**Background**
Research laboratories that study how infants learn to crawl need a body to experiment on: a pneumatic crawling robot of a baby's size and proportions, whose joints give when pushed. We build each one to order for a single laboratory, about two a year. It is a premium product. Price matters less than being able to repair and alter it.

**Goals**
- Crawl on forearms and knees over a flat indoor mat, carrying only its own weight. Payload is zero.
- Have 26 joint axes in all, including a spine that bends and twists.
- Swing each upper arm through at least 70° and each thigh through at least 50°, and fold each knee at least 100°. Bend and twist the trunk at least 30° either way.
- Keep the head where a researcher sets it by hand. It need not move itself.
- Make at least two strides with the air hose unplugged.
- Go limp when stopped or when power fails, and settle on its belly without damage. Releasing the stop must start nothing.

**Constraints**
- Crown to sole, with the segments laid in line: 700 to 900 mm.
- Mass: 7 kg at most, so that one person can lift it.
- Air: 0.5 MPa from the laboratory's 6 mm hose.
- Electricity: an 11.1 V battery on board, for 1.5 hours.
- Motion is recorded by the laboratory's own cameras.
- A limb must come off with hand tools.
- Our trade is small-batch metal cutting. We mill in three axes, so an odd angle means tilting the work by hand. At this volume no mould or die can be paid for.

The designer's answer:

**What the crawl asks for**

1. **Load case.** At the 7 kg limit the robot weighs 69 N. In a diagonal crawl one arm and one leg carry it, so I take 34 N on each. With the knee 125 mm from the hip and the thigh 60° back, the hip must hold 34 × 0.125 × sin 60° = 3.7 N m. An arm at the same angle needs as much.

**Nineteen muscles for 26 axes**

2. **Air muscles, not cylinders.** A cylinder that starts at 400 N on 0.5 MPa needs 800 mm² of piston, a 32 mm bore, beside limbs whose blocks are 16 to 20 mm deep. A braided rubber muscle of 18 to 20 mm starts at the same pull, and gives when pushed. Its price is a stroke of only 25%, over which the pull falls to nothing.

3. **Drive only what crawling needs.** Each shoulder and hip gets three muscles, each knee two and the trunk three: 6 + 6 + 4 + 3 = 19. A pair on every axis would need 52. Elbows follow the floor, and elastic bands straighten them. Wrists, ankles and neck pitch are friction hinges squeezed by disc springs. The neck's holds about 1.2 N m, against 0.75 kg × 9.81 × 0.09 m = 0.7 N m from the head. A set screw holds the neck's twist.

**Limbs that hang on a ball**

4. **Ball joints at shoulders and hips.** Three stacked hinges would take up much of a 125 mm upper limb. A bought ball joint, 20 mm across, gives three axes at one point. Its bracket is a milled plate with a boss, and the holes in the pelvis and girdle plates set it at 45°.

5. **Square bar for bones.** The limbs are 10 mm bars of 6061 between milled forks and tongues. They are sawn and drilled, and a laboratory can cut a longer one itself.

6. **Eyelets lead the ropes.** A pulley works in one plane, but a ball-jointed limb pulls its rope out of any plane. So 1.4 mm steel rope slides round stainless eyelets with a 6 mm flare. With a friction of 0.12, the 230° of turns on a shoulder adductor leave e^(−0.48) = 62% of its pull. I accept that there. The rope is rated 1200 N, three times a muscle's 400 N. When that arm is pushed back, friction adds to the pull: 400 / 0.62 = 645 N, which leaves a factor of 1.9. How soon so tight a flare wears the rope has to be tested before release, to set when it is changed.

7. **Hip and arm torque.** With the thigh 60° back, the flexor pulls at about 13 mm from the ball: 390 N × 0.013 × 0.9 for friction = 4.6 N m, above the 3.7 needed. The arm's pushing muscle is wider and starts at 700 N. A sheave doubles its 15 mm stroke and halves its pull. I estimate 3 N m at best.

8. **A drum at the knee.** The knee does turn in one plane, so its ropes wrap a 12 mm bronze drum. Folding by 120° takes 6.7 mm × 2.09 = 14 mm of the muscle's 17.5 mm. A sheave on an ear of the fork lets the extensor lie along the thigh and still meet the drum.

**A spine that shares its bend**

9. **Two pitch and two twist joints, ±20° each.** One back muscle and two slanting belly muscles span them all. A muscle sets only the sum of two angles, so one joint could run to its stop while the other stays straight. Tension springs above and below each pitch joint centre it with about 0.2 N m a degree, and so share the bend. Bronze bushes carry the pitch joints and PTFE-lined ones the twist. The waist and girdle shafts and the pitch pins are 42CrMo4.

10. **Crossed chest muscles.** A muscle for the shoulder is longer than half the girdle, so each starts on the far side. The right arm's pair runs over the left's on 28 mm risers, with 1.2 mm between the relaxed sleeves. Filled ones swell by more than that and will rub where they cross, so before release the risers must grow or the sleeves get a wear cover. The 4 mm girdle plate gets a 6 mm rib on edge, because these pulls would bow it.

**Belly, valves and air**

11. **Hoops take the floor.** Valves hang in a cage between pelvis and chest. The rear hoop reaches 10 mm below the lowest valve elbow. The middle hoop is bolted against the chest hoop; standing alone it would make another closing gap. With both pitch joints bent to their stops, about 26 mm remains at the belly between it and the rear hoop, enough for a finger.

12. **Tubes and supply.** Nine large valves and ten pairs of small ones serve one muscle each through 4 mm tube. The tubes to the knee extensors keep a loop under the tray and pay it out through grommets as the thigh swings. A 16 g CO2 cartridge hangs neck up, so that only gas reaches the regulator.

13. **Going limp.** Without power, a dump valve vents the supply and a relief valve in each bank empties the muscles. The stop button's two contacts drop a relay and a transistor in the coils' rail. The relay stays off until Reset is pressed, and the controller then waits for Start.

14. **Boards in the head.** Three boards stack between two acrylic discs and the controller sits on top, with the battery strapped behind. Ribbons and looms run down to the valves with slack for neck and spine. There are no encoders, since cameras record the motion.

**Making two a year**

- Pelvis and girdle plates, hoops and hangers: laser-cut 7075, with small holes drilled in jigs. Hoops and girdle are tumbled, because hands and braid touch their edges.
- Forks, tongues, vertebrae, blocks and brackets: milled 6061, shaped so that each face is reached from a few square set-ups. The hip blocks are tilted in the vice for the stud's hole, and the shoulder blocks need an angle plate.
- Rails, limb bars and muscle lugs: sawn 6061, drilled in jigs.
- Pins, posts, eyelets and bushes: turned in stainless steel, alloy steel, 7075, bronze or acetal.
- Bought: muscles, ball joints, valve banks, regulator, dump valve, twist bushes, disc springs, switches, battery and fasteners.
- No piece that we make needs a mould or die, and the bellows mustn't either.

**Assembly and service**

- Press in bushes, eyelets and ball joints.
- Build up the pelvis, then the lower spine, valve cage, hip muscles and rear hoop.
- Add the upper spine, springs, chest hoops and trunk muscles.
- Build the girdle with both arms on the bench, and push it into the upper vertebra.
- Add neck and head, then the legs, each screwed on by its ball stud.
- Thread the tendons and set their lengths with the air off. Test at 0.2 MPa, then at 0.5.
- To remove a leg, free its tendons and tubes and turn the ball stud out with a 4 mm key from behind the bracket. An arm comes off the same way.

**Check against the brief**

- 26 axes: met. Trunk 4, neck 2, shoulders and hips 12, elbows and knees 4, wrists and ankles 4.
- Ranges: met for arm and thigh; to be tested for knee and trunk with the bellows on. By geometry near the normal stance: arm 82° (70° asked), thigh 60° (50°), knee 120° (100°), trunk 40° either way in bend and twist (30°). Corners of the ball joints' ranges give less, and the belly muscles run out of pull a few degrees short of the forward stop.
- Crawling: to be tested. The hip has margin. An arm can take its 34 N only to about 40° forward, so the weight must come onto it late. A nearly straight knee keeps about 0.4 N m.
- Head stays set: in pitch met on paper, 1.2 against 0.7 N m; the set screw's hold on the twist is to be tested.
- Two strides without the hose: to be tested. 16 g of CO2 gives 16/44 × 24 = 8.7 l, and filling every muscle once takes an estimated 2.5 l.
- Limp on stop, no restart: provided for in the circuit; to be tested.
- Settling without damage: missed. The hamstring and shoulder tubes hang lower than the hoops in places and will be pressed. Before release they must be led and tied above the hoops' lowest line, with slack enough for spine, arm and thigh. That way has still to be worked out, and the model doesn't have it: the rear hoop's 10 mm band begins level with the lowest valve elbow, so no 4 mm tube passes between them. After that the settling itself is to be tested.
- Length: met. Sole to pelvis plate 301, on to the neck's pivot 337 and to the crown 161 make 799 mm, within 700 to 900.
- Mass: to be weighed with the bellows on. Without them I estimate about 6.2 kg, 0.8 kg under the limit but above the 5.44 kg I set as the design mass.
- Air: met. The regulator delivers 0.5 MPa and takes the 6 mm hose.
- 11.1 V for 1.5 h: to be tested. With every muscle's valve energised, 1.8 Ah / 1.13 A = 1.6 h, less what the relay's coil and an ageing battery take. If that falls below 1.5 h, the head needs a larger battery.
- Limb removal: met with hex keys, but tendon lengths must be set again.
- Price: not costed.

Weak spots: the hinges are open, and when the spine bends the hoops pass only a few millimetres outside the tube unions. Fingers stay away while air is on. That isn't protection enough, so the guarding of fingers is missed: before release, knees, elbows and the trunk from the rear hoop to the middle one need bellows that keep a finger out of every closing gap, but leave bare the pads it crawls on. Their folds, their fastening and the openings for tendons and tubes have to be worked out. They add mass and stiffen the joints, so they also have to be tried. The model doesn't have them yet.

design.py (build123d, millimetres) builds the pieces and their assembly, and ends with product, the parts list, where each made piece names the folder of its shop programs. Its other words: bodies: what moves as one, the first standing still; joins: how the copies of a body hold; joints: a tree, each at 0 in the pose drawn; stops: copies that meet at the end of a range; couples: gears, screws, belts and cables; springs: their two ends; cables: drawn only; order: each copy with the way it comes from, and how far; show: about six seconds of the product at work; yearly: how many are made in a year; spec: the ratings, loads, sizes and flows of such a product; drives: what moves each axis; tools: tool points with their payload; balances: it walks, flies, swims or balances. Part 1 of 5:

FILE: design.py
"""7II: a crawling infant robot with 26 axes, moved by 19 air muscles."""

import math
from contextlib import contextmanager
from itertools import pairwise

from build123d import *


# ---------------------------------------------------------------- sizes

PELVIS_AT, PELVIS_PITCH, PELVIS_ROLL = (0, 150, 137), 2.5, -31.5
TRUNK_PITCH, TRUNK_YAW, NECK_YAW, NECK_PITCH = -6.5, 3, 0, -57.5
ARM_POSE = {"right": (-7, 20, 12.5, 74, 0), "left": (-61.5, -27, -19, 19, 0)}  # swing, spread, twist, elbow, wrist
LEG_POSE = {"right": (5, -20, 9.5, 70, 20.5), "left": (32.5, -19.5, 5, 113, 25)}  # swing, spread, twist, knee, ankle
SIDES = {"right": -1, "left": 1}

# Ranges, degrees either way from straight unless two are given; elbows and knees fold one way only
TRUNK_RANGE, NECK_YAW_RANGE, NECK_BACK, NECK_DOWN = 20, 45, 60, 12
BALL_CONE, FOLD_RANGE, WRIST_RANGE, ANKLE_RANGE = 50, 120, 45, 35

# A limb swings back and spreads outward from hanging, alike on both sides; its tendons are set to length about one straight stance.
SWING, SPREAD, STANCE = {"shoulder": (-62, 20), "hip": (-8, 60)}, {"shoulder": (-30, 20), "hip": (-22, 25)}, {"shoulder": (-25, 5), "hip": (25, 5)}
BALL_RANGES = {"right shoulder": {"turn": [-55, 27], "lean": [-40, 10], "tilt": [-50, 18]}, "left shoulder": {"turn": [-0.5, 81.5], "lean": [-3, 41], "tilt": [-9, 40]},
               "right hip": {"turn": [-5, 55], "lean": [-5, 42], "tilt": [-28, 4]}, "left hip": {"turn": [-40, 21], "lean": [-2, 44], "tilt": [-40, 27]}}

# Screw holes
CORE = {3: 2.5, 4: 3.3, 6: 5}
CLEAR = {3: 3.4, 4: 4.5}
SINK = {3: 6.8, 4: 9}
HEAD_BORE = 6

# Hinge hardware; pins and bushes lie under the caps
PIN_D, PIN_PLAY, PIN_OVER, PIN_THREAD = 6, 0.03, 0.2, 8
BUSH_D, BUSH_L, BUSH_FLANGE_D, BUSH_FLANGE, SIDE_PLAY = 8, 6, 16, 0.9, 0.2
DRUM_D, DRUM_T, DRUM_RIM_D, DRUM_RIM = 12, 1.6, 15, 0.6  # the flange of a knee bush, round which a tendon wraps
METAL_FIT, ACETAL_FIT, LEAD_IN = (0.04, 0.05), (0.08, 0.15), 0.3  # a bush's press, and what its bore is reamed over size, since pressing closes it
CAP_D, CAP_T, CAP_CHAMFER = 10, 1.5, 0.5
DOWEL_D, DOWEL_L, DOWEL_GRIP, DOWEL_PLAY = 4, 12, 0.03, 0.03  # an undersize reamer makes the press fit

# Friction hinges: the head of the pin, and three DIN 2093 disc springs in series, each with its series, thickness, free height, fitted height and rated force
BRAKES = {"Wrist": (10, "C", 0.35, 0.8, 0.5, 151), "Neck": (12, "A", 0.7, 1, 0.8, 660)}
DISC_D, DISC_BORE, DISC_COUNT = 12.5, 6.2, 3

# Tendon posts, plates and eyelets
SPOOL_D, SPOOL_NECK, SPOOL_L, OUTER_RIM_D, SPOOL_SEAT_D, SPOOL_SEAT = 7, 3, 4, 14, 6, 3.5
EYELET_D, EYELET_L, EYELET_BORE, EYELET_FLARE, EYELET_SHOULDER_D, EYELET_SHOULDER = 8, 3.9, 3.2, 6, 10, 2.4
EYELET_FLANGE_D, EYELET_FLANGE, EYELET_RIM, SHORT_FLANGE = 17, 4.5, 0.7, 1.5
TENDON_PLATE_T, TENDON_PLATE_W, TENDON_EAR_D, TENDON_HOLE_D, TENDON_HOLE_SINK = 3, 12, 9, 4, 5.6
ARM_PLATE_HOLES, ARM_PLATE_SCREW = {"flexor": (-1, 23), "adductor": (0, 46)}, 24  # ahead of the axis about which the arm twists, and below the ball
LEG_PLATE_HOLES, LEG_PLATE_SCREW = {"flexor": (3, 21), "extensor": (-14, 45)}, (6, 39)  # ahead of the ball and below it, in the plane in which the thigh swings

# Limb bars
BAR, BAR_PITCH, BAR_HOLE, BAR_PLAY = 10, 5, 2.5, 0.1
UPPER_LINK, LOWER_LINK, PIVOT_OFFSET = 125, 123, 6
UPPER_BAR_TOP, UPPER_BAR_END, LOWER_BAR_END = 28, 16, 13
UPPER_BAR_L, LOWER_BAR_L = UPPER_LINK - UPPER_BAR_TOP - UPPER_BAR_END, LOWER_LINK - 2 * LOWER_BAR_END
LOWER_SCREWS = (18, 24)  # from the pivot at either end
TENDON_SCREW = 78  # below the ball

# Elbow and knee
FORK_W, FORK_L, FORK_FLOOR, BOSS_R, HEEL_R, THROAT_R = 36, 37, 10.5, 9.5, 11.5, 5.5
BLOCK_D = 16
BLOCK_BACK, BLOCK_FRONT = -PIVOT_OFFSET - BLOCK_D / 2, -PIVOT_OFFSET + BLOCK_D / 2
FORK_SCREWS, FORK_FRONT_SCREW, FORK_BORE_DEPTH = (21, 31), 26, 3.4
TONGUE_W, TONGUE_L, TONGUE_NOSE, LOWER_SCREW_SEAT = 25, 29, (-5, -9), 10.4
PAD_W, PAD_R, PAD_L, ELBOW_PAD_WRAP, KNEE_PAD_WRAP = 20, 28, 35, 70, 108
LIMB_GAP = TONGUE_W + 2 * (DRUM_T + DRUM_RIM) + SIDE_PLAY
NIPPLE_D, NIPPLE_L, NIPPLE_SEAT, NIPPLE_R, NIPPLE_ANGLES = 4, 6, 4, 9.6, {"hamstring": 190, "knee extensor": 290}  # the end of a knee's tendon lies in the tongue's face
# The knee's extensor ends beside the pivot. A sheave on an ear of the fork turns its rope to the drum, and a pin keeps a slack rope in the groove; under the braid
KNEE_SHEAVE_X, KNEE_SHEAVE_D, GROOVE_R, GROOVE_ANGLE, SHEAVE_LOSS = -22, 14.4, 0.75, 60, 0.05
AXLE_D, AXLE_SEAT, AXLE_HEAD_D, AXLE_HEAD = 5, 1.2, 8, 1.2
KEEPER_D, KEEPER_L, KEEPER_DROP, KEEPER_RIM = 2.5, 6, 9, 3
ARM_ROOT = (-33, -1)  # the arm's muscle stands on a foot behind the elbow
MUSCLE_FOOT_T, MUSCLE_FOOT_LEG, MUSCLE_FOOT_TOE, MUSCLE_FOOT_CLEAR = 5, 7, 6, 14.5
ELBOW_TIE_W, ELBOW_TIE_T, ELBOW_TIE_FREE, ELBOW_TIE_HOLE = 10, 2, 40, 3  # an elastic band goes on from there round the elbow; its free length, and the hole of the forearm that takes its screw

# Wrist and ankle
END_FORK_W, END_FORK_L, END_FORK_FLOOR, LUG_W, EAR = 26, 28, 9.5, 16, 4
HAND_L, HAND_WAIST = 15, 8
ANKLE_HEIGHT, FOOT_SCREW = 12, 5
FOOT_T, TOE, TOE_R, HEEL, FOOT_HEEL_R = 3, 107, 33, 32, 27
TOE_PAD_T, TOE_PAD_FROM, TOE_PAD_INSET = 15, 30, 9
FOOT_WINDOW_INSET = 13  # lightens the plate under the toe pad

# Ball joints and the blocks on their studs
SOCKET_D, SOCKET_L, SOCKET_LIP, BALL_D, STUD_D, STUD_COLLAR_D, STUD_REACH, STUD_THREAD = 20, 12, 3, 14, 6, 10, 19, 8
SOCKET_SEAT = SOCKET_D - 0.06
STUD_ANGLE, STUD_CROSS, SHOULDER_CANT = 50, 26, 40
STUD_BLOCK_W, STUD_BLOCK_TOP, STUD_BLOCK_END, STUD_BLOCK_SCREWS = 18, 7, 43, (32, 38)
POCKET_RELIEF_D, POCKET_RELIEF_AT = 4.4, 3.7
SHOULDER_BLOCK_IN, SHOULDER_BEVEL = 13.5, 7  # the block reaches in under the ball; the bevel lets the extensor's cord pass
HORN_AT, HORN_RIM, HORN_TOP, HORN_T, SHEAVE_R = 16, 6.5, 18, 4, 4  # a horn behind the block leads that cord, which runs round a sheave on the muscle; under the braid
HIP_BLOCK_D, HIP_LUG, HIP_POST, HIP_POST_LUG = 20, (20.5, 27), (14.5, 21), 5.5  # the inner lug reaches under the ball; the outer one carries the abductor's post
THIGH_ANCHOR = (5.5, 4)  # outward from the bar, below the ball
SHOULDER_AT, HIP_AT, SOCKET_ANGLE = (-50, 104, -56), (-38, 40, -26), 45
BRACKET_T, BRACKET_BACK, SHOULDER_BOSS_D, HIP_BOSS_D = 8, 14, 30, 26
SHOULDER_DISC_R, SHOULDER_FOOT_W, SHOULDER_HOLE_R, SHOULDER_SCREW = 28, 42, 21.5, 13
ARM_CORD_R, ARM_CORD_ANGLE, ARM_CORD_HOLE, ARM_CORD_SINK, SCALLOP_R = 19, 145, 2.5, 4, 9  # where the extensor's cord ends, behind the ball, and the boss's room for an eyelet
BOSS_RIM = 3  # with the arm forward, that cord rides on the boss's rounded rim
HIP_LOBE_R, HIP_SCREW, HIP_GUIDE_R = 8, 9, 22
OUTRIGGER_AT, OUTRIGGER_W, OUTRIGGER_SCREW, OUTRIGGER_LEAD = 62, 16, 4.5, 2  # leads the abductor's tendon to the axis about which the thigh swings, so far outside the ball

# Spine
SPINE_Z, TRUNK_4_X, GIRDLE_X = 10, 110, 290
SPINE_W, SPINE_FORK_L, SPINE_FLOOR, SPINE_CHEEK_R, TRUNK_EAR = 26, 32, 12, 11, 9
VERTEBRA_L, VERTEBRA_NECK, WINDOW_FROM, WINDOW_TO, WINDOW_W, WINDOW_R = 42, 15, 17, 23, 21, 2.5
STEM_WAIST_D, STEM_COLLAR = 13, 3  # the girdle's stem is turned down, but for the collar that bears on its bush
STEM_D, STEM_FILLET, SHOULDER_FILLET, SHAFT_PLAY, SPIGOT_D, SPIGOT_PLAY, SPIGOT_L = 16, 3, 0.4, 0.04, 14, 0.03, 18
SPRING_PIN_D, SPRING_PIN_L, SPRING_PIN_WALL, SPRING_PIN_CHAMFER, SPRING_PIN_SLOT, SPRING_PIN_BACK = 3, 24, 0.6, 0.6, 0.36, 9
JOURNAL_D, YAW_BUSH_D, YAW_BUSH_L, YAW_FLANGE_D, YAW_FLANGE = 12, 14, 17, 20, 1
YAW_PIN_D, YAW_PIN_L, YAW_PIN_AT, YAW_PIN_PLAY, YAW_PIN_TIP = 8, 15, 21.5, 0.2, 6  # a cross pin in two halves keeps each trunk journal in, and stops its twist
NECK_SHAFT_D, NECK_BUSH_D, NECK_FLANGE_D, CLIP_GROOVE_D, CLIP_D, CLIP_T, JOURNAL_TIP = 10, 12, 15, 8, 16, 1, 2
NECK_JOURNAL_L = VERTEBRA_L - WINDOW_TO + YAW_FLANGE + 0.1
FLANGE_D, FLANGE_T, FLANGE_SCREW_R, PILOT_D, PILOT_L, STOP_R = 36, 4, 14.5, 14, 3, 10
POST_SCREWS, GIRDLE_SHAFT_SCREWS = (45, 135, 225, 315), (90, 190, 350)
HANGER_T, HANGER_SCREW, HANGER_STEM = 4, 10, 12
SPRING_R, SPRING_D, SPRING_WIRE, SPRING_COILS = 33, 13.5, 2.2, 23  # above and below each pitch joint
HOOK_PAD, HOOK_HOLE, HOOK_HOLE_D = 11, 5, 5.5
TRUNK_2_X = TRUNK_4_X + VERTEBRA_L + YAW_FLANGE + HANGER_T + SPINE_FORK_L
HEAD_FORK_L, HEAD_FORK_SCREW = 16, 7

# Rib hoops
HOOP_T, HOOP_W, RIB_R, RIB_STRAIGHT, RIB_SPACER = 3, 10, 97, 30, 14
CHEST_R, CHEST_STRAIGHT, CHEST_Z, CHEST_SPACER, CHEST_SPLIT = 92, 38, -19, 30, 0.2  # set back and drawn in a little, so that the arms swing behind hanging
# The middle hoop lies against the chest hoop, on its screws, and stays 25 from the rear one. Their bellies are flush, so that both pass outside the unions when the spine bends
MIDDLE_Z, HOOP_TAB_R = CHEST_Z - CHEST_R + RIB_R, 2
SPLICE_L, SPLICE_HOLES = 70, (6, 17.5, 29)
HANGER_HOLE = SPLICE_HOLES[1]

# Girdle and pelvis plates
PLATE_T, GRID, GRID_HOLE, GRID_PIN_HOLE = 4, 11.5, 5.5, 3
GIRDLE_R, GIRDLE_STRAIGHT, GIRDLE_Z, NOTCH_W, NOTCH_TOP, NOTCH_R = 55, 95, -28, 124, -38, 22
PELVIS_R, PELVIS_STRAIGHT = 67, 58
# Each arm's muscles come straight across the chest from the other side, the right arm's over the left arm's: the anchor screw
CHEST_RUNS = {"left": {"adductor": ((-136, -2), (76, -46)), "flexor": ((-135, -38), (100, -75))}, "right": {"adductor": ((126, -36), (-101, -27)), "flexor": ((120, -58), (-100, -75))}}
BACK_ANCHOR, TIE_ANCHOR = (-42, 16), (124, 11)
GUIDE_L, GUIDE_W, GUIDE_T, GUIDE_SCREW = 32, 12, 8, 11.5
RISER_H, RISER_W, RISER_FOOT, RISER_BORE, ANCHOR_RISER_T = 28, 13, 6.5, 5, 8  # the right arm's muscles hang on risers and are guided on risers, so that they pull straight over the left arm's
STIFFENER_T, STIFFENER_H, STIFFENER_END_H, STIFFENER_TO, STIFFENER_WINDOW = 6, 20, 12, 130, 9  # a rib behind the girdle plate takes the bending from those four
OBLIQUE_HOLE = (9, 24)  # the obliques' tendons end in an ear of that rib
HIP_GUIDES = {"abductor": (105, 13), "extensor": (52, 47), "flexor": (29, -39)}
LEG_TUBE_HOLE, LEG_TUBE_HOLE_D, GROMMET_WALL = (62, -8), 18, 1.5
STOP_BUTTON_AT, STOP_BUTTON_D, SUPPLY_HOLE_D = (85, 46), 16, 9

# Valve cage
RAIL_L, RAIL_W, RAIL_T, RAIL_Y, RAIL_PITCH, RAIL_ROW = 190, 20, 4, 85, 10, 5
RAIL_LOW, RAIL_HIGH, TIE_T = -20, 28, 8
HIP_MUSCLE_X, OBLIQUE_X, FLANK_TIE_X = 175, 69, 114
LUG_L, LUG_WIDE, LUG_T, LUG_Y, LUG_TOP, LUG_HOLES_X, LUG_SCREW = 40, 20, 10, 28, 36, (16, 34), 6
BACK_LUG_TOP = 40  # the right lug, on which the back muscle hangs, stands higher for its lever
TRAY_FROM, TRAY_L, TRAY_T, TRAY_SCREWS, TRAY_SLOT = 10, 110, 2, (24, 84), (70, 30)
TRAY_CORE, TRAY_WING, TRAY_WINDOW = 46, 80, (44, 26)  # its wings end early, so that the obliques pass when the spine is bent
TRAY_Z = RAIL_LOW - RAIL_T - TRAY_T
BIG_BANK_X, BIG_BANK, BIG_VALVE, BIG_PITCH, BIG_COUNT, BIG_SPACER, BANK_THREAD = 55, (104, 32, 14), (10, 90, 15), 10.5, 9, 10, 9
BIG_SCREWS = [(x, y) for x in (-35, 7) for y in (-10, 10)]
SMALL_BANK_AT, SMALL_BANK, SMALL_VALVE, SMALL_PITCH, SMALL_COUNT, SMALL_SCREW = (56, 38), (90, 12, 10), (7, 12, 30), 7.5, 10, 39
BANK_SOCKET, BANK_PLUG, BANK_PLUG_IN = (9, 28, 12), (12, 24, 8), 4
UNION_D, UNION_L, UNION_PITCH, UNION_COUNT, UNION_R, UNION_ANGLE = 11.5, 32, 11.5, 5, 78, 68
REGULATOR_D, REGULATOR_L, REGULATOR_OFF, REGULATOR_Z, REGULATOR_SCREWS, CARTRIDGE_D, CARTRIDGE_L = 26, 36, 16, 26, (10, 26), 22, 88
DUMP_VALVE, DIVIDER_D, DIVIDER_L, DIVIDER_PORT_R = (30, 22, 22), 22, 30, 6
SUPPLY_Z = LUG_TOP + DUMP_VALVE[2] / 2

# Air muscles: relaxed working length, diameter, tail from the screw to the neck, height of the axis over the tab
MUSCLES = {"Arm": (60, 24, 5, 0), "Thigh": (70, 18, 12, 10), "Hip": (115, 18, 14, 15), "Back": (220, 20, 14, 14),
           "Inner chest": (145, 20, 26, 13), "Outer chest": (145, 20, 26, 6.2), "Oblique": (125, 18, 14, 12.5)}
CONTRACTION, NECK_D, NECK_L, NOSE_L, SWELL, SLEEVE_WALL = 0.25, 12, 13, 5, 8, 1
AIR_BORE, BARB_D, BARB_RIDGE_D, BARB_L = 1.8, 2.7, 3.1, 7  # for 4 x 2.5 tube
TAB_W, TAB_T, TAB_FLAT, PLUG_THREAD, BINDING_D, BINDING_PLAY = 12, 2.5, 7, 9, 17, 0.04
BACK_SWING, OBLIQUE_SWING = 0.7, 0.7
PULL = {kind: 400 for kind in MUSCLES} | {"Arm": 700}  # newtons at 0.5 MPa and full length, falling evenly to none at full stroke; the arm's has a wider tube
TENDON_SLACK = 0.5  # what a muscle stays short of its full length
ROPE_FRICTION = 0.12  # greased steel rope on polished stainless steel

# Head; x to the left, y to the back, z to the crown, from the top of the base ring
HEAD_Y, RING_R, RING_T, SKULL_R, SKULL_T, RING_SPACER = 20, 99, 3, 96, 3, 5
RIM_SCREWS = ((79, 45), (40, -82))
POST_AT, POSTS, POST_D, ROD_FOOT, ROD_L, CROWN_ROD_L = (57, 40), (45, 25, 20), 7, 3.5, 125, 140
SIDE_WINDOW_X, SIDE_WINDOW, TOP_SLOT_X, TOP_SLOT = 76, (22, 56), 66, (10, 40)
BOARD_WINDOW = (78, 50)  # under the lowest board and the highest
BOARD_T, BOARD_HOLE = 1.6, 3.2
DRIVER_BOARD, CPU_BOARD, CPU_HOLE, CPU_SPACER = (124, 90), (108, 76), (49, 33), 12
POWER_BOARD, POWER_HOLE, POWER_SPACER = (98, 62), (45, 27), 10
DRIVER_HEADER_X, DRIVER_HEADERS, DRIVER_INPUT, CPU_HEADER_X, HEADER_H = 55, (-22, 0, 22), (-55, 0), 47, 11
BATTERY, BATTERY_Y, STRAP_W, STRAP_T = (80, 24, 34), 64, 16, 1
MAIN_SWITCH_AT, RESET_AT, MAIN_SWITCH_D = (0, 75), (-24, 72), 6
EYE_D, EYE_X, EYE_Y, EYE_Z, EYE_BACK, EYE_POST, EYE_POST_END = 30, 35, -57, 86.2, 10, 10, 82
SKULL_Z = RING_SPACER + SKULL_T
BOARD_1_Z = SKULL_Z + POSTS[0]
BOARD_2_Z = BOARD_1_Z + BOARD_T + POSTS[1]
CROWN_Z = BOARD_2_Z + BOARD_T + POSTS[2]
CPU_Z = CROWN_Z + SKULL_T + CPU_SPACER
DRIVER_PLUG, CPU_PLUG, BATTERY_PLUG, POWER_PLUGS, PLUG_H = (-55, 24), (-47, -20), (-28, 24), ((-32, -24), (-19, -24), (-5, -24)), 10
MAIN_PLUG, RESET_PLUG, STOP_PLUG = (31, 24), (18, 24), (29, -24)

# Cables
TUBE_D, MAIN_TUBE_D, TENDON_D, LOOM_D, WIRE_D, RIBBON_PITCH = 4, 6, 1.4, 3.5, 1.6, 1.27
TIE_D, SLEEVE_D, CORD_D, STOP_CABLE_D = 13, 3.2, 2, 4.5
THIMBLE_GAP, THIMBLE_L, CRIMP_D, CRIMP_L = 1.5, 9, 4, 5
CONNECTOR, LEAD_CONNECTOR, BATTERY_CONNECTOR = (18, 15, 7), (14, 32, 9), (10, 22, 5)
CONNECTOR_X, CONNECTOR_SPOTS = 20, ((-50, -88), (-45, -103), (-24, -104), (-4, -101), (16, -97), (26, -84))
LEAD_CONNECTOR_AT, LEAD_CONNECTOR_TILT = (-77, -27, 40), 32
BATTERY_CONNECTOR_AT = (-20, 84, 52)  # at the back of the head, where a hand reaches it

# ---------------------------------------------------------------- features

X, Y, Z = Vector(1, 0, 0), Vector(0, 1, 0), Vector(0, 0, 1)
BOTH = (-1, 1)
ON_FLOOR = (Align.CENTER, Align.CENTER, Align.MIN)
HANGING = (Align.CENTER, Align.CENTER, Align.MAX)


def sin(degrees):
    return math.sin(math.radians(degrees))


def cos(degrees):
    return math.cos(math.radians(degrees))


def polar(r, degrees):
    return (r * cos(degrees), r * sin(degrees))


def hole(at, along, d, depth, **more):
    """A drilled hole, depth deep at its full diameter; more: tap, tap_depth, ream, countersink."""
    return dict(at=tuple(Vector(at)), along=tuple(Vector(along)), d=d, depth=depth, **more)


def tapped(at, along, size, thread):
    return hole(at, along, CORE[size], thread + size * 0.6, tap=size, tap_depth=thread)


def reamed(at, along, d, depth):
    return hole(at, along, round(d - 0.2, 1), depth + 1, ream=d, countersink=d + 2 * LEAD_IN)


def countersunk(at, along, size, depth):
    return hole(at, along, CLEAR[size], depth + 1, countersink=SINK[size])


def drill(holes):
    """Cuts the holes from the part being built."""
    tools = []
    for h in holes:
        r, depth = h.get("ream", h["d"]) / 2, h["depth"]
        mouth = h.get("tap", 2 * r) / 2
        sink = h.get("countersink", 2 * mouth) / 2
        line = [(0, -0.01), (sink, -0.01)] + [(sink, 0), (mouth, sink - mouth)] * (sink > mouth)
        line += [(mouth, h["tap_depth"]), (r, h["tap_depth"])] if "tap" in h else []
        line += [(r, depth), (0, depth + 0.6 * r)]
        tool = Solid.revolve(Face(Wire.make_polygon([(a, 0, b) for a, b in line])), 360, Axis.Z)
        tools.append(Plane(h["at"], z_dir=h["along"]).location * tool)
    for group in {h["along"] for h in holes}:
        add([t for t, h in zip(tools, holes) if h["along"] == group], mode=Mode.SUBTRACT)


def turned(profile):
    """Revolves (radius, z) points about z; a third value rounds that corner."""
    with BuildSketch(Plane.XZ) as half:
        Polygon(*(point[:2] for point in profile), align=None)
        for r, z, radius in (point for point in profile if len(point) > 2):
            fillet(half.vertices().sort_by_distance((r, z, 0))[0], radius)
    revolve(half.sketch, Axis.Z)


def outline(*steps):
    """A closed sketch through points; a pair of points is an arc through the first to the second."""
    with BuildSketch() as sketch:
        with BuildLine():
            here = steps[0]
            for step in (*steps[1:], steps[0]):
                if isinstance(step[0], tuple):
                    ThreePointArc(here, *step)
                    here = step[1]
                elif math.dist(here, step) > 1e-6:
                    Line(here, step)
                    here = step
        make_face()
    return sketch.sketch


def sideways(sketch, width, y=0):
    """Extrudes an outline drawn in x and z evenly to both sides of y."""
    extrude(Plane.XZ.offset(-y) * sketch, width / 2, both=True)


def round_off(sketch, radius, *points):
    """Rounds the corners of the sketch being built that lie at these points."""
    fillet([sketch.vertices().sort_by_distance((*at, 0))[0] for at in points], radius)


def slot(width, z0, z1, y=0):
    """Cuts a slot right through along x."""
    with Locations((0, y, min(z0, z1))):
        Box(100, width, abs(z1 - z0), align=ON_FLOOR, mode=Mode.SUBTRACT)


def bar_slot(mouth, depth):
    """Cuts a slot for a limb bar, with a lead-in, along the x of the plane of its mouth."""
    half = (BAR + BAR_PLAY) / 2
    flank = [(half + LEAD_IN, 0), (half, -LEAD_IN), (half, -depth)]
    extrude(mouth * (Plane.YZ * outline(*flank, *((-y, z) for y, z in flank[::-1]))), 50, both=True, mode=Mode.SUBTRACT)


def pierce(circles):
    """Cuts (x, y, diameter) circles from the sketch being built."""
    for d in sorted({c[2] for c in circles}):
        with Locations([c[:2] for c in circles if c[2] == d]):
            Circle(d / 2, mode=Mode.SUBTRACT)


def down(circles, top):
    """(x, y, diameter) circles as holes drilled through a plate."""
    return [hole((x, y, top), -Z, d, top + 1) for x, y, d in circles]


def mirrored(*points):
    return [(k * p[0], *p[1:]) for p in points for k in BOTH]


def corners(x, y):
    return mirrored((x, y), (x, -y))


def perforation(margin, taken, y0):
    """The lightening holes of a plate, and the small anchor holes between them."""
    def fitting(shift, d):
        spots = [((i + shift) * GRID, y0 + (j + shift) * GRID) for i in range(-14, 14) for j in range(-8, 8)]
        return [(x, y, d) for x, y in spots if margin(x, y) > d / 2 + 3.5 and all(math.dist((x, y), t[:2]) > (d + t[2]) / 2 + 2.5 for t in taken)]
    return fitting(0, GRID_HOLE), fitting(0.5, GRID_PIN_HOLE)


def oval_margin(x, y, r, straight):
    return r - math.hypot(max(abs(x) - straight, 0), y)


# ---------------------------------------------------------------- hinges
# A hinge's pieces have the pivot along y through the origin, the fork toward +z, and fold toward +x.

# The caps of a free hinge seat on the pin and leave the fork alone.
LONG_PIN_L, SPINE_PIN_L = FORK_W + PIN_OVER, SPINE_W + PIN_OVER
PIN_R = (PIN_D - PIN_PLAY) / 2


def pin_threads(low, high):
    return [tapped((0, 0, low), Z, 3, PIN_THREAD), tapped((0, 0, high), -Z, 3, PIN_THREAD)]


def make_pivot_pin(length):
    with BuildPart() as pin:
        Cylinder(PIN_R, length)
        chamfer(pin.edges().filter_by(GeomType.CIRCLE), LEAD_IN)
        drill(pin_threads(-length / 2, length / 2))
    return pin.part


def make_long_pin():
    return make_pivot_pin(LONG_PIN_L)


def make_spine_pin():
    return make_pivot_pin(SPINE_PIN_L)


# The head of a friction hinge's pin passes one cheek. The disc springs under the other cap draw it in, and so squeeze the lug's bushes against the far cheek.
# With friction of 0.2 that holds 0.3 N m at a wrist or ankle, and 1.2 N m at the neck, whatever the bushes wear or creep.
BRAKE_GRIP = LUG_W / 2 + BUSH_FLANGE


def brake_pin_profile(kind):
    head, *_, fitted, _ = BRAKES[kind]
    r, low, high = (head - PIN_PLAY) / 2, -END_FORK_W / 2 - DISC_COUNT * fitted, END_FORK_W / 2 + PIN_OVER
    return [(0, low), (PIN_R - LEAD_IN, low), (PIN_R, low + LEAD_IN), (PIN_R, BRAKE_GRIP), (r - LEAD_IN, BRAKE_GRIP), (r, BRAKE_GRIP + LEAD_IN), (r, high), (0, high)]


def make_brake_pin(kind):
    profile = brake_pin_profile(kind)
    with BuildPart() as pin:
        turned(profile)
        drill(pin_threads(profile[0][1], profile[-1][1]))
    return pin.part


def make_short_pin():
    return make_brake_pin("Wrist")


def make_neck_pin():
    return make_brake_pin("Neck")


def make_pivot_cap():
    with BuildPart() as cap:
        Cylinder(CAP_D / 2, CAP_T, align=ON_FLOOR)
        chamfer(cap.edges().sort_by(Axis.Z)[-1], CAP_CHAMFER)
        Cylinder(CLEAR[3] / 2, 2 * CAP_T, mode=Mode.SUBTRACT)
    return cap.part


def bush_profile(shaft, d, length, flange_d, flange, fit):
    """A flanged bush, its flange above z = 0, with a lead-in at either end."""
    r, bore = (d + fit[0]) / 2, shaft + fit[1]
    return [(bore / 2, -length), (r - LEAD_IN, -length), (r, LEAD_IN - length), (r, 0), (flange_d / 2, 0), (flange_d / 2, flange - LEAD_IN), (flange_d / 2 - LEAD_IN, flange), (bore / 2, flange)]


def spool_profile(rim_d):
    """A tendon post. Its spigot takes the rope's pull, and its screw only holds it in."""
    r = (SPOOL_SEAT_D - PIN_PLAY) / 2
    return [(CLEAR[3] / 2, -SPOOL_SEAT), (r - LEAD_IN, -SPOOL_SEAT), (r, LEAD_IN - SPOOL_SEAT), (r, 0), (SPOOL_D / 2, 0), (SPOOL_D / 2, SPOOL_NECK, TENDON_D / 2),
            (rim_d / 2 - LEAD_IN, SPOOL_NECK), (rim_d / 2, SPOOL_NECK + LEAD_IN), (rim_d / 2, SPOOL_L), (CLEAR[3] / 2, SPOOL_L)]


# Each bush is also shut in by its flange, and an eyelet is pulled onto its own, since its rope turns most on that side.
FRICTION_BUSH = bush_profile(PIN_D, BUSH_D, BUSH_L, BUSH_FLANGE_D, BUSH_FLANGE, ACETAL_FIT)
LIMB_BUSH = bush_profile(PIN_D, BUSH_D, BUSH_L, DRUM_D, DRUM_T + DRUM_RIM, ACETAL_FIT)
KNEE_BUSH = bush_profile(PIN_D, BUSH_D, BUSH_L, DRUM_RIM_D, DRUM_T + DRUM_RIM, METAL_FIT)
KNEE_BUSH[4:5] = [(DRUM_D / 2, 0), (DRUM_D / 2, DRUM_T, TENDON_D / 2), (DRUM_RIM_D / 2, DRUM_T)]
SPINE_BUSH = bush_profile(PIN_D, BUSH_D, BUSH_L, BUSH_FLANGE_D, BUSH_FLANGE, METAL_FIT)
NECK_BUSH = bush_profile(NECK_SHAFT_D, NECK_BUSH_D, VERTEBRA_L - WINDOW_TO, NECK_FLANGE_D, YAW_FLANGE, METAL_FIT)
NECK_BUSH_HOLE = hole((NECK_BUSH_D / 2 + METAL_FIT[0], 0, (WINDOW_TO - VERTEBRA_L) / 2), -X, CLEAR[4], NECK_BUSH_D / 2 - 1)  # the brake screw passes here
# An eyelet's bore is one arc, through 98 degrees on the flange's side and 23 on the other. Where a rope turns further on both sides, two stand back to back.
# The short one has 30 degrees; it lies behind the girdle plate, where the arm comes close and its flexor turns by 25 at most.
EYELET_R, FLARE_R, THROAT_Z = (EYELET_D + METAL_FIT[0]) / 2, EYELET_BORE / 2 + EYELET_FLARE, EYELET_FLANGE - EYELET_FLARE
flare_r = lambda z: FLARE_R - math.sqrt(EYELET_FLARE**2 - (z - THROAT_Z) ** 2)
EYELET_SHANK = [(flare_r(-EYELET_L), -EYELET_L), (EYELET_R - 0.2, -EYELET_L), (EYELET_R, 0.5 - EYELET_L), (EYELET_R, 0), (EYELET_SHOULDER_D / 2, 0)]
EYELET = [*EYELET_SHANK, (EYELET_SHOULDER_D / 2, EYELET_SHOULDER), (EYELET_FLANGE_D / 2, EYELET_FLANGE - EYELET_RIM),
          (EYELET_FLANGE_D / 2, THROAT_Z + math.sqrt(EYELET_FLARE**2 - (EYELET_FLANGE_D / 2 - FLARE_R) ** 2))]
SHORT_EYELET = [*EYELET_SHANK, (EYELET_SHOULDER_D / 2, SHORT_FLANGE), (flare_r(SHORT_FLANGE), SHORT_FLANGE)]
TENDON_POST, OUTER_POST = spool_profile(CAP_D), spool_profile(OUTER_RIM_D)


def make_bush(profile):
    with BuildPart() as bush:
        turned(profile)
    return bush.part


def make_friction_bush():
    return make_bush(FRICTION_BUSH)


def make_limb_bush():
    return make_bush(LIMB_BUSH)


def make_knee_bush():
    return make_bush(KNEE_BUSH)


def make_spine_bush():
    return make_bush(SPINE_BUSH)


def make_neck_bush():
    with BuildPart() as bush:
        turned(NECK_BUSH)
        drill([NECK_BUSH_HOLE])
    return bush.part


def make_eyelet(profile):
    with BuildPart() as eyelet:
        revolve(Plane.XZ * outline(*profile, ((EYELET_BORE / 2, THROAT_Z), profile[0])), Axis.Z)
    return eyelet.part


def make_tendon_eyelet():
    return make_eyelet(EYELET)


def make_short_eyelet():
    return make_eyelet(SHORT_EYELET)


def make_tendon_post():
    return make_bush(TENDON_POST)


def make_outer_post():
    return make_bush(OUTER_POST)


# The halves of a yaw pin slide into the journal from either side; one screw draws their spigots together, and leaves their shoulders free.
YAW_SPIGOT = (JOURNAL_D + PIN_OVER) / 2
YAW_PIN = [(CLEAR[3] / 2, 0), (PIN_R - LEAD_IN, 0), (PIN_R, LEAD_IN), (PIN_R, YAW_SPIGOT), (YAW_PIN_D / 2 - LEAD_IN, YAW_SPIGOT), (YAW_PIN_D / 2, YAW_SPIGOT + LEAD_IN),
           (YAW_PIN_D / 2, YAW_PIN_L), (CLEAR[3] / 2, YAW_PIN_L)]


def make_yaw_pin():
    return make_bush(YAW_PIN)


def pivot_hole(d, width):
    return reamed((0, width / 2, 0), -Y, d, width)


def brake_head_hole(kind):
    return reamed((0, END_FORK_W / 2, 0), -Y, BRAKES[kind][0], END_FORK_W / 2 - BRAKE_GRIP + 1)


def bar_screw_holes(x, heights, width):
    return [hole((x, width / 2, z), -Y, CLEAR[3], width + 1) for z in heights]


def head_pocket(x, heights):
    """One pocket takes the heads of two close screws."""
    with BuildSketch() as pocket:
        SlotCenterPoint((x, sum(heights) / 2), (x, heights[0]), HEAD_BORE)
    return pocket.sketch


def sink_heads(sketch, width, depth):
    for k in BOTH:
        extrude(Plane.XZ.offset(k * width / 2) * sketch, depth, dir=(0, k, 0), mode=Mode.SUBTRACT)


THROAT = (BLOCK_FRONT + THROAT_R, math.sqrt((BOSS_R + THROAT_R) ** 2 - (BLOCK_FRONT + THROAT_R) ** 2))
FORK_EDGE = THROAT[0] - math.sqrt(THROAT_R**2 - (THROAT[1] - FORK_FLOOR) ** 2)
FOLD_STOP = FORK_EDGE * cos(FOLD_RANGE) + FORK_FLOOR * sin(FOLD_RANGE)
FORK_HOLES = [pivot_hole(PIN_D, FORK_W), *bar_screw_holes(-PIVOT_OFFSET, FORK_SCREWS, FORK_W)]
FORK_FRONT_HOLE = hole((BLOCK_FRONT, 0, FORK_FRONT_SCREW), -X, CLEAR[3], 5)
CHANNEL_FLOOR = BAR / 2 - PIVOT_OFFSET


def limb_fork_outline():
    angle = math.degrees(math.atan2(THROAT[1], THROAT[0]))
    heel = Vector(BLOCK_BACK + HEEL_R, HEEL_R - BOSS_R)
    round_throat, round_heel = Vector(THROAT) + Vector(polar(THROAT_R, 180 + angle / 2)), heel + Vector(polar(HEEL_R, 225))
    return outline((BLOCK_FRONT, FORK_L), (BLOCK_BACK, FORK_L), (BLOCK_BACK, heel.Y), ((round_heel.X, round_heel.Y), (heel.X, -BOSS_R)), (0, -BOSS_R),
                   ((BOSS_R, 0), polar(BOSS_R, angle)), ((round_throat.X, round_throat.Y), (BLOCK_FRONT, THROAT[1])))


def fork_head_bores():
    with BuildSketch() as bores:
        with Locations([(-PIVOT_OFFSET, z) for z in FORK_SCREWS]):
            Circle(HEAD_BORE / 2)
    return bores.sketch


def make_limb_fork():
    with BuildPart() as fork:
        sideways(limb_fork_outline(), FORK_W)
        slot(LIMB_GAP, -FORK_L, FORK_FLOOR)
        bar_slot(Plane((BLOCK_BACK, 0, 0), Z, -X), CHANNEL_FLOOR - BLOCK_BACK)  # the bar lies in a channel, open to the back
        drill([*FORK_HOLES, FORK_FRONT_HOLE])
        sink_heads(fork_head_bores(), FORK_W, FORK_BORE_DEPTH)
    return fork.part


# The knee's fork has an ear on one cheek. The axle's seat in it takes the rope's pull, and a screw from outside clamps the axle's end on the seat's floor.
EAR_R, CHEEK_T = FORK_FLOOR - THROAT_R, (FORK_W - LIMB_GAP) / 2
AXLE_SEAT_D = AXLE_D + 0.1
AXLE_SCREW_HOLE = hole((KNEE_SHEAVE_X, FORK_W / 2, 0), -Y, CLEAR[3], CHEEK_T + 1)
KEEPER_HOLE = hole((KNEE_SHEAVE_X, FORK_W / 2, -KEEPER_DROP), -Y, KEEPER_D - 0.2, CHEEK_T + 1, ream=KEEPER_D - DOWEL_GRIP / 2, countersink=KEEPER_D + 2 * LEAD_IN)


def knee_fork_outline():
    with BuildSketch() as sketch:
        add(limb_fork_outline())
        add(Plane((KNEE_SHEAVE_X, 0), -Y, Z) * egg(0, EAR_R, KEEPER_DROP, KEEPER_RIM))
        Polygon((0, EAR_R), (KNEE_SHEAVE_X, EAR_R), (KNEE_SHEAVE_X, -KEEPER_DROP - KEEPER_RIM), (0, -BOSS_R), align=None)
        round_off(sketch, THROAT_R, (BLOCK_BACK, EAR_R))
    return sketch.sketch


def make_knee_fork():
    with BuildPart() as fork:
        add(make_limb_fork())
        sideways(knee_fork_outline() - limb_fork_outline(), CHEEK_T, (FORK_W - CHEEK_T) / 2)
        drill([AXLE_SCREW_HOLE, KEEPER_HOLE])
        with Locations(Plane((KNEE_SHEAVE_X, LIMB_GAP / 2, 0), z_dir=Y)):
            Cylinder(AXLE_SEAT_D / 2, AXLE_SEAT, align=ON_FLOOR, mode=Mode.SUBTRACT)
    return fork.part


# The sheave is as wide as a drum with two rims, and as large in its groove. The axle is drawn from its end in the seat.
SHEAVE_W = DRUM_T + 2 * DRUM_RIM
GROOVE_TIP = DRUM_D / 2 + GROOVE_R - GROOVE_R / sin(GROOVE_ANGLE / 2)
GROOVE_MOUTH = (KNEE_SHEAVE_D / 2 - GROOVE_TIP) * math.tan(math.radians(GROOVE_ANGLE / 2))
GROOVE = [(KNEE_SHEAVE_D / 2, -GROOVE_MOUTH), (GROOVE_TIP, 0, GROOVE_R), (KNEE_SHEAVE_D / 2, GROOVE_MOUTH)]
KNEE_SHEAVE = [(AXLE_D / 2, -SHEAVE_W / 2), (KNEE_SHEAVE_D / 2, -SHEAVE_W / 2), *GROOVE, (KNEE_SHEAVE_D / 2, SHEAVE_W / 2), (AXLE_D / 2, SHEAVE_W / 2)]
AXLE_R, AXLE_GRIP = (AXLE_D - PIN_PLAY) / 2, AXLE_SEAT + SHEAVE_W + SIDE_PLAY
SHEAVE_AXLE = [(0, 0), (AXLE_R - 0.2, 0), (AXLE_R, 0.2), (AXLE_R, AXLE_GRIP), (AXLE_HEAD_D / 2, AXLE_GRIP), (AXLE_HEAD_D / 2, AXLE_GRIP + AXLE_HEAD), (0, AXLE_GRIP + AXLE_HEAD)]
AXLE_THREAD = tapped((0, 0, 0), Z, 3, AXLE_GRIP + AXLE_HEAD + 1)


def make_knee_sheave():
    return make_bush(KNEE_SHEAVE)


def make_sheave_axle():
    return make_shaft(SHEAVE_AXLE, [AXLE_THREAD])


TONGUE_SCREWS = [-z for z in LOWER_SCREWS]
TONGUE_HOLES = [pivot_hole(BUSH_D, TONGUE_W), *bar_screw_holes(-PIVOT_OFFSET, TONGUE_SCREWS, TONGUE_W)]
ROPE_Y = (TONGUE_W + DRUM_T) / 2
NIPPLE_SPOTS = {job: polar(NIPPLE_R, angle) for job, angle in NIPPLE_ANGLES.items()}
NIPPLE_SIDES = {"hamstring": -1, "knee extensor": 1}
NIPPLE_HOLES = [hole((x, NIPPLE_SIDES[job] * TONGUE_W / 2, z), -NIPPLE_SIDES[job] * Y, NIPPLE_D + 0.1, NIPPLE_SEAT) for job, (x, z) in NIPPLE_SPOTS.items()]
TONGUE_BORE_DEPTH, END_FORK_BORE_DEPTH = TONGUE_W / 2 - LOWER_SCREW_SEAT, END_FORK_W / 2 - LOWER_SCREW_SEAT


def limb_tongue_outline():
    """The nose meets the fork's floor when straight; the shoulder meets its edge when folded."""
    angle = -math.degrees(math.acos((FOLD_STOP + THROAT_R) / (BOSS_R + THROAT_R)))
    centre = Vector(polar(BOSS_R + THROAT_R, angle))
    blend = centre + Vector(polar(THROAT_R, 180 + angle / 2))
    return outline((BLOCK_BACK, -TONGUE_L), (BLOCK_FRONT, -TONGUE_L), (FOLD_STOP, -BOSS_R), (FOLD_STOP, centre.Y), ((blend.X, blend.Y), polar(BOSS_R, angle)),
                   ((BOSS_R, 0), (0, BOSS_R)), *((x, FORK_FLOOR) for x in TONGUE_NOSE), (BLOCK_BACK, 0))


def make_limb_tongue():
    with BuildPart() as tongue:
        sideways(limb_tongue_outline(), TONGUE_W)
        bar_slot(Plane((0, 0, -TONGUE_L), X, -Z), TONGUE_L - LOWER_BAR_END)
        drill(TONGUE_HOLES + NIPPLE_HOLES)
        sink_heads(head_pocket(-PIVOT_OFFSET, TONGUE_SCREWS), TONGUE_W, TONGUE_BORE_DEPTH)
    return tongue.part


def fork_outline(r, depth, length):
    side = [(depth / 2, length), (-depth / 2, length)]
    if depth > 2 * r:
        return outline(*side, (-depth / 2, SPINE_FLOOR), (-r, 0), ((0, -r), (r, 0)), (depth / 2, SPINE_FLOOR))
    return outline(*side, (-r, 0), ((0, -r), (r, 0)))


END_FORK_HOLES = [pivot_hole(PIN_D, END_FORK_W), *bar_screw_holes(0, LOWER_SCREWS, END_FORK_W)]
SMALL_GAP = 2 * BRAKE_GRIP + SIDE_PLAY  # in a friction hinge all the play is on the side of the pin's head


def end_fork_outline():
    return fork_outline(BLOCK_D / 2, BLOCK_D, END_FORK_L)


def make_end_fork():
    with BuildPart() as fork:
        sideways(end_fork_outline(), END_FORK_W)
        slot(SMALL_GAP, -END_FORK_L, END_FORK_FLOOR, SIDE_PLAY / 2)
        bar_slot(Plane.XY.offset(END_FORK_L), END_FORK_L - LOWER_BAR_END)
        drill([*END_FORK_HOLES, brake_head_hole("Wrist")])
        sink_heads(head_pocket(0, LOWER_SCREWS), END_FORK_W, END_FORK_BORE_DEPTH)
    return fork.part


def eared(floor, forward, back, reach=EAR):
    """A lug's round nose between two ears, which meet the fork's floor at the ends of the range."""
    r = floor - 0.3
    ear = lambda a, k: (k * (floor * sin(a) + reach * cos(a)), floor * cos(a) - reach * sin(a))
    return [ear(forward, 1), polar(r, 90 - forward), (polar(r, 90 + (back - forward) / 2), polar(r, 90 + back)), ear(back, -1)]


LUG_HOLES = [pivot_hole(BUSH_D, LUG_W)]
HAND_HOLE = tapped((0, 0, -HAND_L), Z, 3, 6)
FOOT_LUG_HOLES = [tapped((k * FOOT_SCREW, 0, -ANKLE_HEIGHT), Z, 3, 6) for k in BOTH]


def hand_outline():
    return outline(*eared(END_FORK_FLOOR, WRIST_RANGE, WRIST_RANGE), (-HAND_WAIST, -HAND_WAIST), ((0, -HAND_L), (HAND_WAIST, -HAND_WAIST)))


def make_hand():
    with BuildPart() as hand:
        sideways(hand_outline(), LUG_W)
        drill([*LUG_HOLES, HAND_HOLE])
    return hand.part


def foot_lug_outline():
    nose = eared(END_FORK_FLOOR, ANKLE_RANGE, ANKLE_RANGE)
    return outline(*nose, (nose[-1][0], -ANKLE_HEIGHT), (nose[0][0], -ANKLE_HEIGHT))


def make_foot_lug():
    with BuildPart() as lug:
        sideways(foot_lug_outline(), LUG_W)
        drill(LUG_HOLES + FOOT_LUG_HOLES)
    return lug.part


# ---------------------------------------------------------------- limbs


def bar_holes(free, screws):
    """Rows of lightening holes both ways, and tapped holes across for the screws."""
    rows = [hole(way * BAR / 2 - z * Z, -way, BAR_HOLE, BAR + 1) for z in free for way in (X, Y)]
    return rows + [tapped((0, BAR / 2, -z), -Y, 3, BAR + 1) for z in screws]


UPPER_BAR_SCREWS = [z - UPPER_BAR_TOP for z in (*STUD_BLOCK_SCREWS, *(UPPER_LINK - z for z in FORK_SCREWS))]
UPPER_BAR_ROW = range(UPPER_BAR_SCREWS[1] + 2 * BAR_PITCH, UPPER_BAR_SCREWS[3] - BAR_PITCH, BAR_PITCH)

UPPER_BAR_HOLES = bar_holes([z for z in UPPER_BAR_ROW if z != TENDON_SCREW - UPPER_BAR_TOP], [*UPPER_BAR_SCREWS, TENDON_SCREW - UPPER_BAR_TOP])
UPPER_BAR_HOLES.append(hole((BAR / 2, 0, UPPER_BAR_TOP + FORK_FRONT_SCREW - UPPER_LINK), -X, CLEAR[3], BAR + 1))
LOWER_BAR_ROW = [LOWER_BAR_L / 2 + i * BAR_PITCH for i in range(-6, 7)]
ELBOW_TIE_Z = LOWER_BAR_ROW[ELBOW_TIE_HOLE]
LOWER_BAR_HOLES = bar_holes([z for z in LOWER_BAR_ROW if z != ELBOW_TIE_Z], [z - LOWER_BAR_END for s in LOWER_SCREWS for z in (s, LOWER_LINK - s)])
LOWER_BAR_HOLES += [hole((0, BAR / 2, -ELBOW_TIE_Z), -Y, BAR_HOLE, BAR + 1), tapped((-BAR / 2, 0, -ELBOW_TIE_Z), X, 3, BAR + 1)]


def make_bar(length, holes):
    with BuildPart() as bar:
        Box(BAR, BAR, length, align=HANGING)
        drill(holes)
    return bar.part


def make_upper_bar():
    return make_bar(UPPER_BAR_L, UPPER_BAR_HOLES)


def make_lower_bar():
    return make_bar(LOWER_BAR_L, LOWER_BAR_HOLES)


def stud_way(side, cant):
    """From the ball along the stud, in the limb's frame: outward, and canted back."""
    return Vector(-sin(STUD_ANGLE) * sin(cant), side * sin(STUD_ANGLE) * cos(cant), -cos(STUD_ANGLE))


STUD_CROSS_Z = -STUD_CROSS * cos(STUD_ANGLE)


def stud_seat(way):
    return STUD_CROSS_Z * Z - way * (STUD_CROSS - STUD_REACH)


STUD_TAP = STUD_THREAD + 1.5


def stud_hole(way):
    return hole(stud_seat(way), way, CORE[6], STUD_TAP + 1.6, tap=6, tap_depth=STUD_TAP)


def post_seat(at, along):
    return hole(at, along, SPOOL_SEAT_D - 0.2, SPOOL_SEAT + 0.2, ream=SPOOL_SEAT_D, countersink=SPOOL_SEAT_D + 2 * LEAD_IN)


def bar_pocket():
    """Holds the bar on all four sides; the cutter runs out into the corners."""
    with BuildSketch() as pocket:
        Rectangle(BAR + BAR_PLAY, BAR + BAR_PLAY)
        with Locations(corners(POCKET_RELIEF_AT, POCKET_RELIEF_AT)):
            Circle(POCKET_RELIEF_D / 2)
    return pocket.sketch


def sink_bar(block):
    extrude(Plane.XY.offset(-STUD_BLOCK_END) * bar_pocket(), STUD_BLOCK_END - UPPER_BAR_TOP, dir=Z, mode=Mode.SUBTRACT)
    chamfer(block.faces().sort_by(Axis.Z)[0].inner_wires()[0].edges(), LEAD_IN)


SHOULDER_BLOCK_W, SHOULDER_BLOCK_MIDDLE = STUD_BLOCK_W / 2 + SHOULDER_BLOCK_IN, (STUD_BLOCK_W / 2 - SHOULDER_BLOCK_IN) / 2


def cord_end(side):
    """Where the cord comes back from the sheave, and is knotted over the horn."""
    return Vector(-HORN_AT, side * (SHEAVE_R + CORD_D / 2), -HORN_TOP)


def shoulder_block_holes(side):
    out, inner = side * Y, -side * SHOULDER_BLOCK_IN
    return [post_seat(out * STUD_BLOCK_W / 2 - Z * STUD_BLOCK_SCREWS[0], -out), hole((0, inner, -STUD_BLOCK_SCREWS[1]), out, CLEAR[3], SHOULDER_BLOCK_IN - BAR / 2 + 1),
            tapped((0, inner, -ARM_PLATE_SCREW), out, 3, 8), reamed((-HORN_AT, -side * SHEAVE_R, -HORN_TOP), -Z, EYELET_D, HORN_T),
            hole(cord_end(side), -Z, ARM_CORD_HOLE, HORN_T + 1, countersink=ARM_CORD_SINK)]


def shoulder_block_outline(corner=4.5):
    half, tip, under = BLOCK_D / 2, -HORN_AT - HORN_RIM, -HORN_TOP - HORN_T
    with BuildSketch() as sketch:
        Polygon((half, -STUD_BLOCK_END), (half, -STUD_BLOCK_TOP), (SHOULDER_BEVEL - half, -STUD_BLOCK_TOP), (-half, -HORN_TOP), (tip, -HORN_TOP), (tip, under), (-half, under),
                (-half, -STUD_BLOCK_END), align=None)
        round_off(sketch, corner, (-half, -HORN_TOP), (-half, under))
    return sketch.sketch


def make_shoulder_block(side):
    way = stud_way(side, SHOULDER_CANT)
    with BuildPart() as block:
        sideways(shoulder_block_outline(), SHOULDER_BLOCK_W, side * SHOULDER_BLOCK_MIDDLE)
        split(bisect_by=Plane(stud_seat(way), z_dir=way))
        sink_bar(block)
        drill([stud_hole(way), *shoulder_block_holes(side)])
    return block.part


def make_right_shoulder_block():
    return make_shoulder_block(SIDES["right"])


def make_left_shoulder_block():
    return make_shoulder_block(SIDES["left"])


# The hip block's x looks outward, and its y along the trunk.
HIP_STUD_WAY = Vector(sin(STUD_ANGLE), 0, -cos(STUD_ANGLE))
HIP_POST_SEAT = Vector(HIP_POST[0], -SPOOL_NECK / 2, -HIP_POST[1])  # its neck lies in the block's middle
HIP_BLOCK_HOLES = [post_seat(HIP_POST_SEAT, -Y), tapped(HIP_POST_SEAT, -Y, 3, HIP_BLOCK_D / 2), countersunk((STUD_BLOCK_W / 2, 0, -STUD_BLOCK_SCREWS[1]), -X, 3, 4),
                   hole((-HIP_LUG[0], 0, -STUD_BLOCK_SCREWS[0]), X, CLEAR[3], HIP_LUG[0] - BAR / 2 + 1),
                   *(tapped((-HIP_LUG[0], k * LEG_PLATE_SCREW[0], -LEG_PLATE_SCREW[1]), X, 3, 8) for k in BOTH)]
THIGH_ANCHOR_HOLE = tapped((THIGH_ANCHOR[0], HIP_BLOCK_D / 2, -THIGH_ANCHOR[1]), -Y, 3, HIP_BLOCK_D + 1)


def hip_block_outline():
    (reach, top), (post_x, post_z), r = HIP_LUG, HIP_POST, HIP_POST_LUG
    seat, half, slope = stud_seat(HIP_STUD_WAY), STUD_BLOCK_W / 2, math.tan(math.radians(STUD_ANGLE))
    with BuildSketch() as sketch:
        add(outline((half, -STUD_BLOCK_END), (half, -post_z - r), (post_x, -post_z - r), ((post_x + r, -post_z), (post_x, r - post_z)), (half, r - post_z), (half, 0),
                    (seat.X - seat.Z / slope, 0), (-half, seat.Z - (half + seat.X) * slope), (-half, -top), (-reach, -top), (-reach, -STUD_BLOCK_END)))
        round_off(sketch, 4.5, (half, -post_z - r), (half, r - post_z), (-half, -top))
    return sketch.sketch


def make_hip_block():
    with BuildPart() as block:
        sideways(hip_block_outline(), HIP_BLOCK_D)
        with Locations((STUD_BLOCK_W / 2, HIP_POST_SEAT.Y, 0)):
            Box(HIP_BLOCK_D, HIP_BLOCK_D, STUD_BLOCK_END, align=(Align.MIN, Align.MIN, Align.MAX), mode=Mode.SUBTRACT)
        sink_bar(block)
        drill([stud_hole(HIP_STUD_WAY), THIGH_ANCHOR_HOLE, *HIP_BLOCK_HOLES])
    return block.part


# A tendon's thimble hangs in a hole of these plates and follows its pull. They are drawn about the bar, with y up; each has its two holes, and its screws.
ARM_AXIS_X = -stud_way(1, SHOULDER_CANT).X * STUD_CROSS
TENDON_PLATES = {"shoulder": ({job: (ARM_AXIS_X + x, -z) for job, (x, z) in ARM_PLATE_HOLES.items()}, [(0, -ARM_PLATE_SCREW), (0, -STUD_BLOCK_SCREWS[1])]),
                 "hip": ({job: (x, -z) for job, (x, z) in LEG_PLATE_HOLES.items()}, [(0, -STUD_BLOCK_SCREWS[0]), *mirrored((-LEG_PLATE_SCREW[0], -LEG_PLATE_SCREW[1]))])}


def thimble_holes(spots, thickness):
    """Countersunk from both sides."""
    return [hole((*at, z), way, TENDON_HOLE_D, thickness + 1, countersink=TENDON_HOLE_SINK) for at in spots for z, way in ((thickness, -Z), (0, Z))]


def tendon_plate_outline(ball):
    ends, screws = TENDON_PLATES[ball]
    with BuildSketch() as plate:
        for a, b in pairwise(map(Vector, screws)):
            SlotCenterPoint((a + b) / 2, a, TENDON_PLATE_W)
        for root, ear in zip((screws[0], screws[-1]), ends.values()):
            way = Vector(ear) - Vector(root)
            add(Plane(root, way, Z) * egg(0, TENDON_PLATE_W / 2, way.length, TENDON_EAR_D / 2))
        if len(screws) > 2:
            Polygon(*screws, align=None)
        for k in (1, -1):  # rounds the inside corners
            offset(amount=k * TENDON_PLATE_T)
        pierce([(*at, CLEAR[3]) for at in screws])
    return plate.sketch


def tendon_plate_holes(ball):
    return thimble_holes(TENDON_PLATES[ball][0].values(), TENDON_PLATE_T)


def make_arm_tendon_plate():
    return make_plate(tendon_plate_outline("shoulder"), TENDON_PLATE_T, tendon_plate_holes("shoulder"))


def make_leg_tendon_plate():
    return make_plate(tendon_plate_outline("hip"), TENDON_PLATE_T, tendon_plate_holes("hip"))


BRACKET_FACE = BRACKET_T - BRACKET_BACK
BRACKET_MIDDLE = BRACKET_T / 2 - BRACKET_BACK
RIM_CORE = Vector(SHOULDER_BOSS_D / 2 - BOSS_RIM, SOCKET_LIP - BOSS_RIM)  # the centre of the rim's round: its radius and its height
SHOULDER_REACH, HIP_REACH = -SHOULDER_AT[0], -HIP_AT[0] - PLATE_T
PUSH_OUT_HOLE = hole((0, 0, SOCKET_LIP), -Z, 10, SOCKET_LIP + BRACKET_BACK + 1)  # a key reaches the ball's hexagon socket here too
SHOULDER_FACE_HOLES = [hole((*at, BRACKET_FACE), -Z, CLEAR[4], BRACKET_T + 1, countersink=7) for at in (*(polar(SHOULDER_HOLE_R, a) for a in (-45, 0, 45, 180)), (33, 0))]
ARM_CORD_HOLES = [hole((*polar(ARM_CORD_R, k * ARM_CORD_ANGLE), BRACKET_FACE), -Z, ARM_CORD_HOLE, BRACKET_T + 1, countersink=ARM_CORD_SINK) for k in BOTH]


def eyelet_seats(*spots):
    """Through a bracket, for eyelets; each with its lead-in on the face, then on the back."""
    return [hole((*at, BRACKET_FACE), -Z, EYELET_D - 0.2, 1, countersink=EYELET_D + 2 * LEAD_IN) for at in spots], [reamed((*at, -BRACKET_BACK), Z, EYELET_D, BRACKET_T) for at in spots]


SHOULDER_EYELET_SEATS = eyelet_seats(*((0, k * SHOULDER_HOLE_R) for k in BOTH))
HIP_EYELET_SEATS = eyelet_seats((-HIP_GUIDE_R, 0))  # leads the extensor's tendon behind the ball


def dowel_seat(at, along, depth):
    return hole(at, along, DOWEL_D - 0.2, depth + 2, ream=DOWEL_D - DOWEL_GRIP)


def bracket_foot_holes(reach, screw):
    return [dowel_seat((reach, 0, BRACKET_MIDDLE), -X, DOWEL_L - PLATE_T), *(tapped((reach, k * screw, BRACKET_MIDDLE), -X, 4, 9) for k in BOTH)]


def make_bracket(sketch, boss, holes):
    with BuildPart() as bracket:
        extrude(Plane.XY.offset(-BRACKET_BACK) * sketch, BRACKET_T, dir=Z)
        extrude(Plane.XY.offset(BRACKET_FACE) * boss, SOCKET_LIP - BRACKET_FACE, dir=Z)
        with Locations((0, 0, SOCKET_LIP)):
            Cylinder(SOCKET_SEAT / 2, SOCKET_L, align=HANGING, mode=Mode.SUBTRACT)
        chamfer(bracket.faces().sort_by(Axis.Z)[-1].edges(), LEAD_IN)
        drill([PUSH_OUT_HOLE, *holes])
    return bracket.part


def boss_outline(d, scallops=()):
    with BuildSketch() as boss:
        Circle(d / 2)
        pierce([(*h["at"][:2], 2 * SCALLOP_R) for h in scallops])
    return boss.sketch
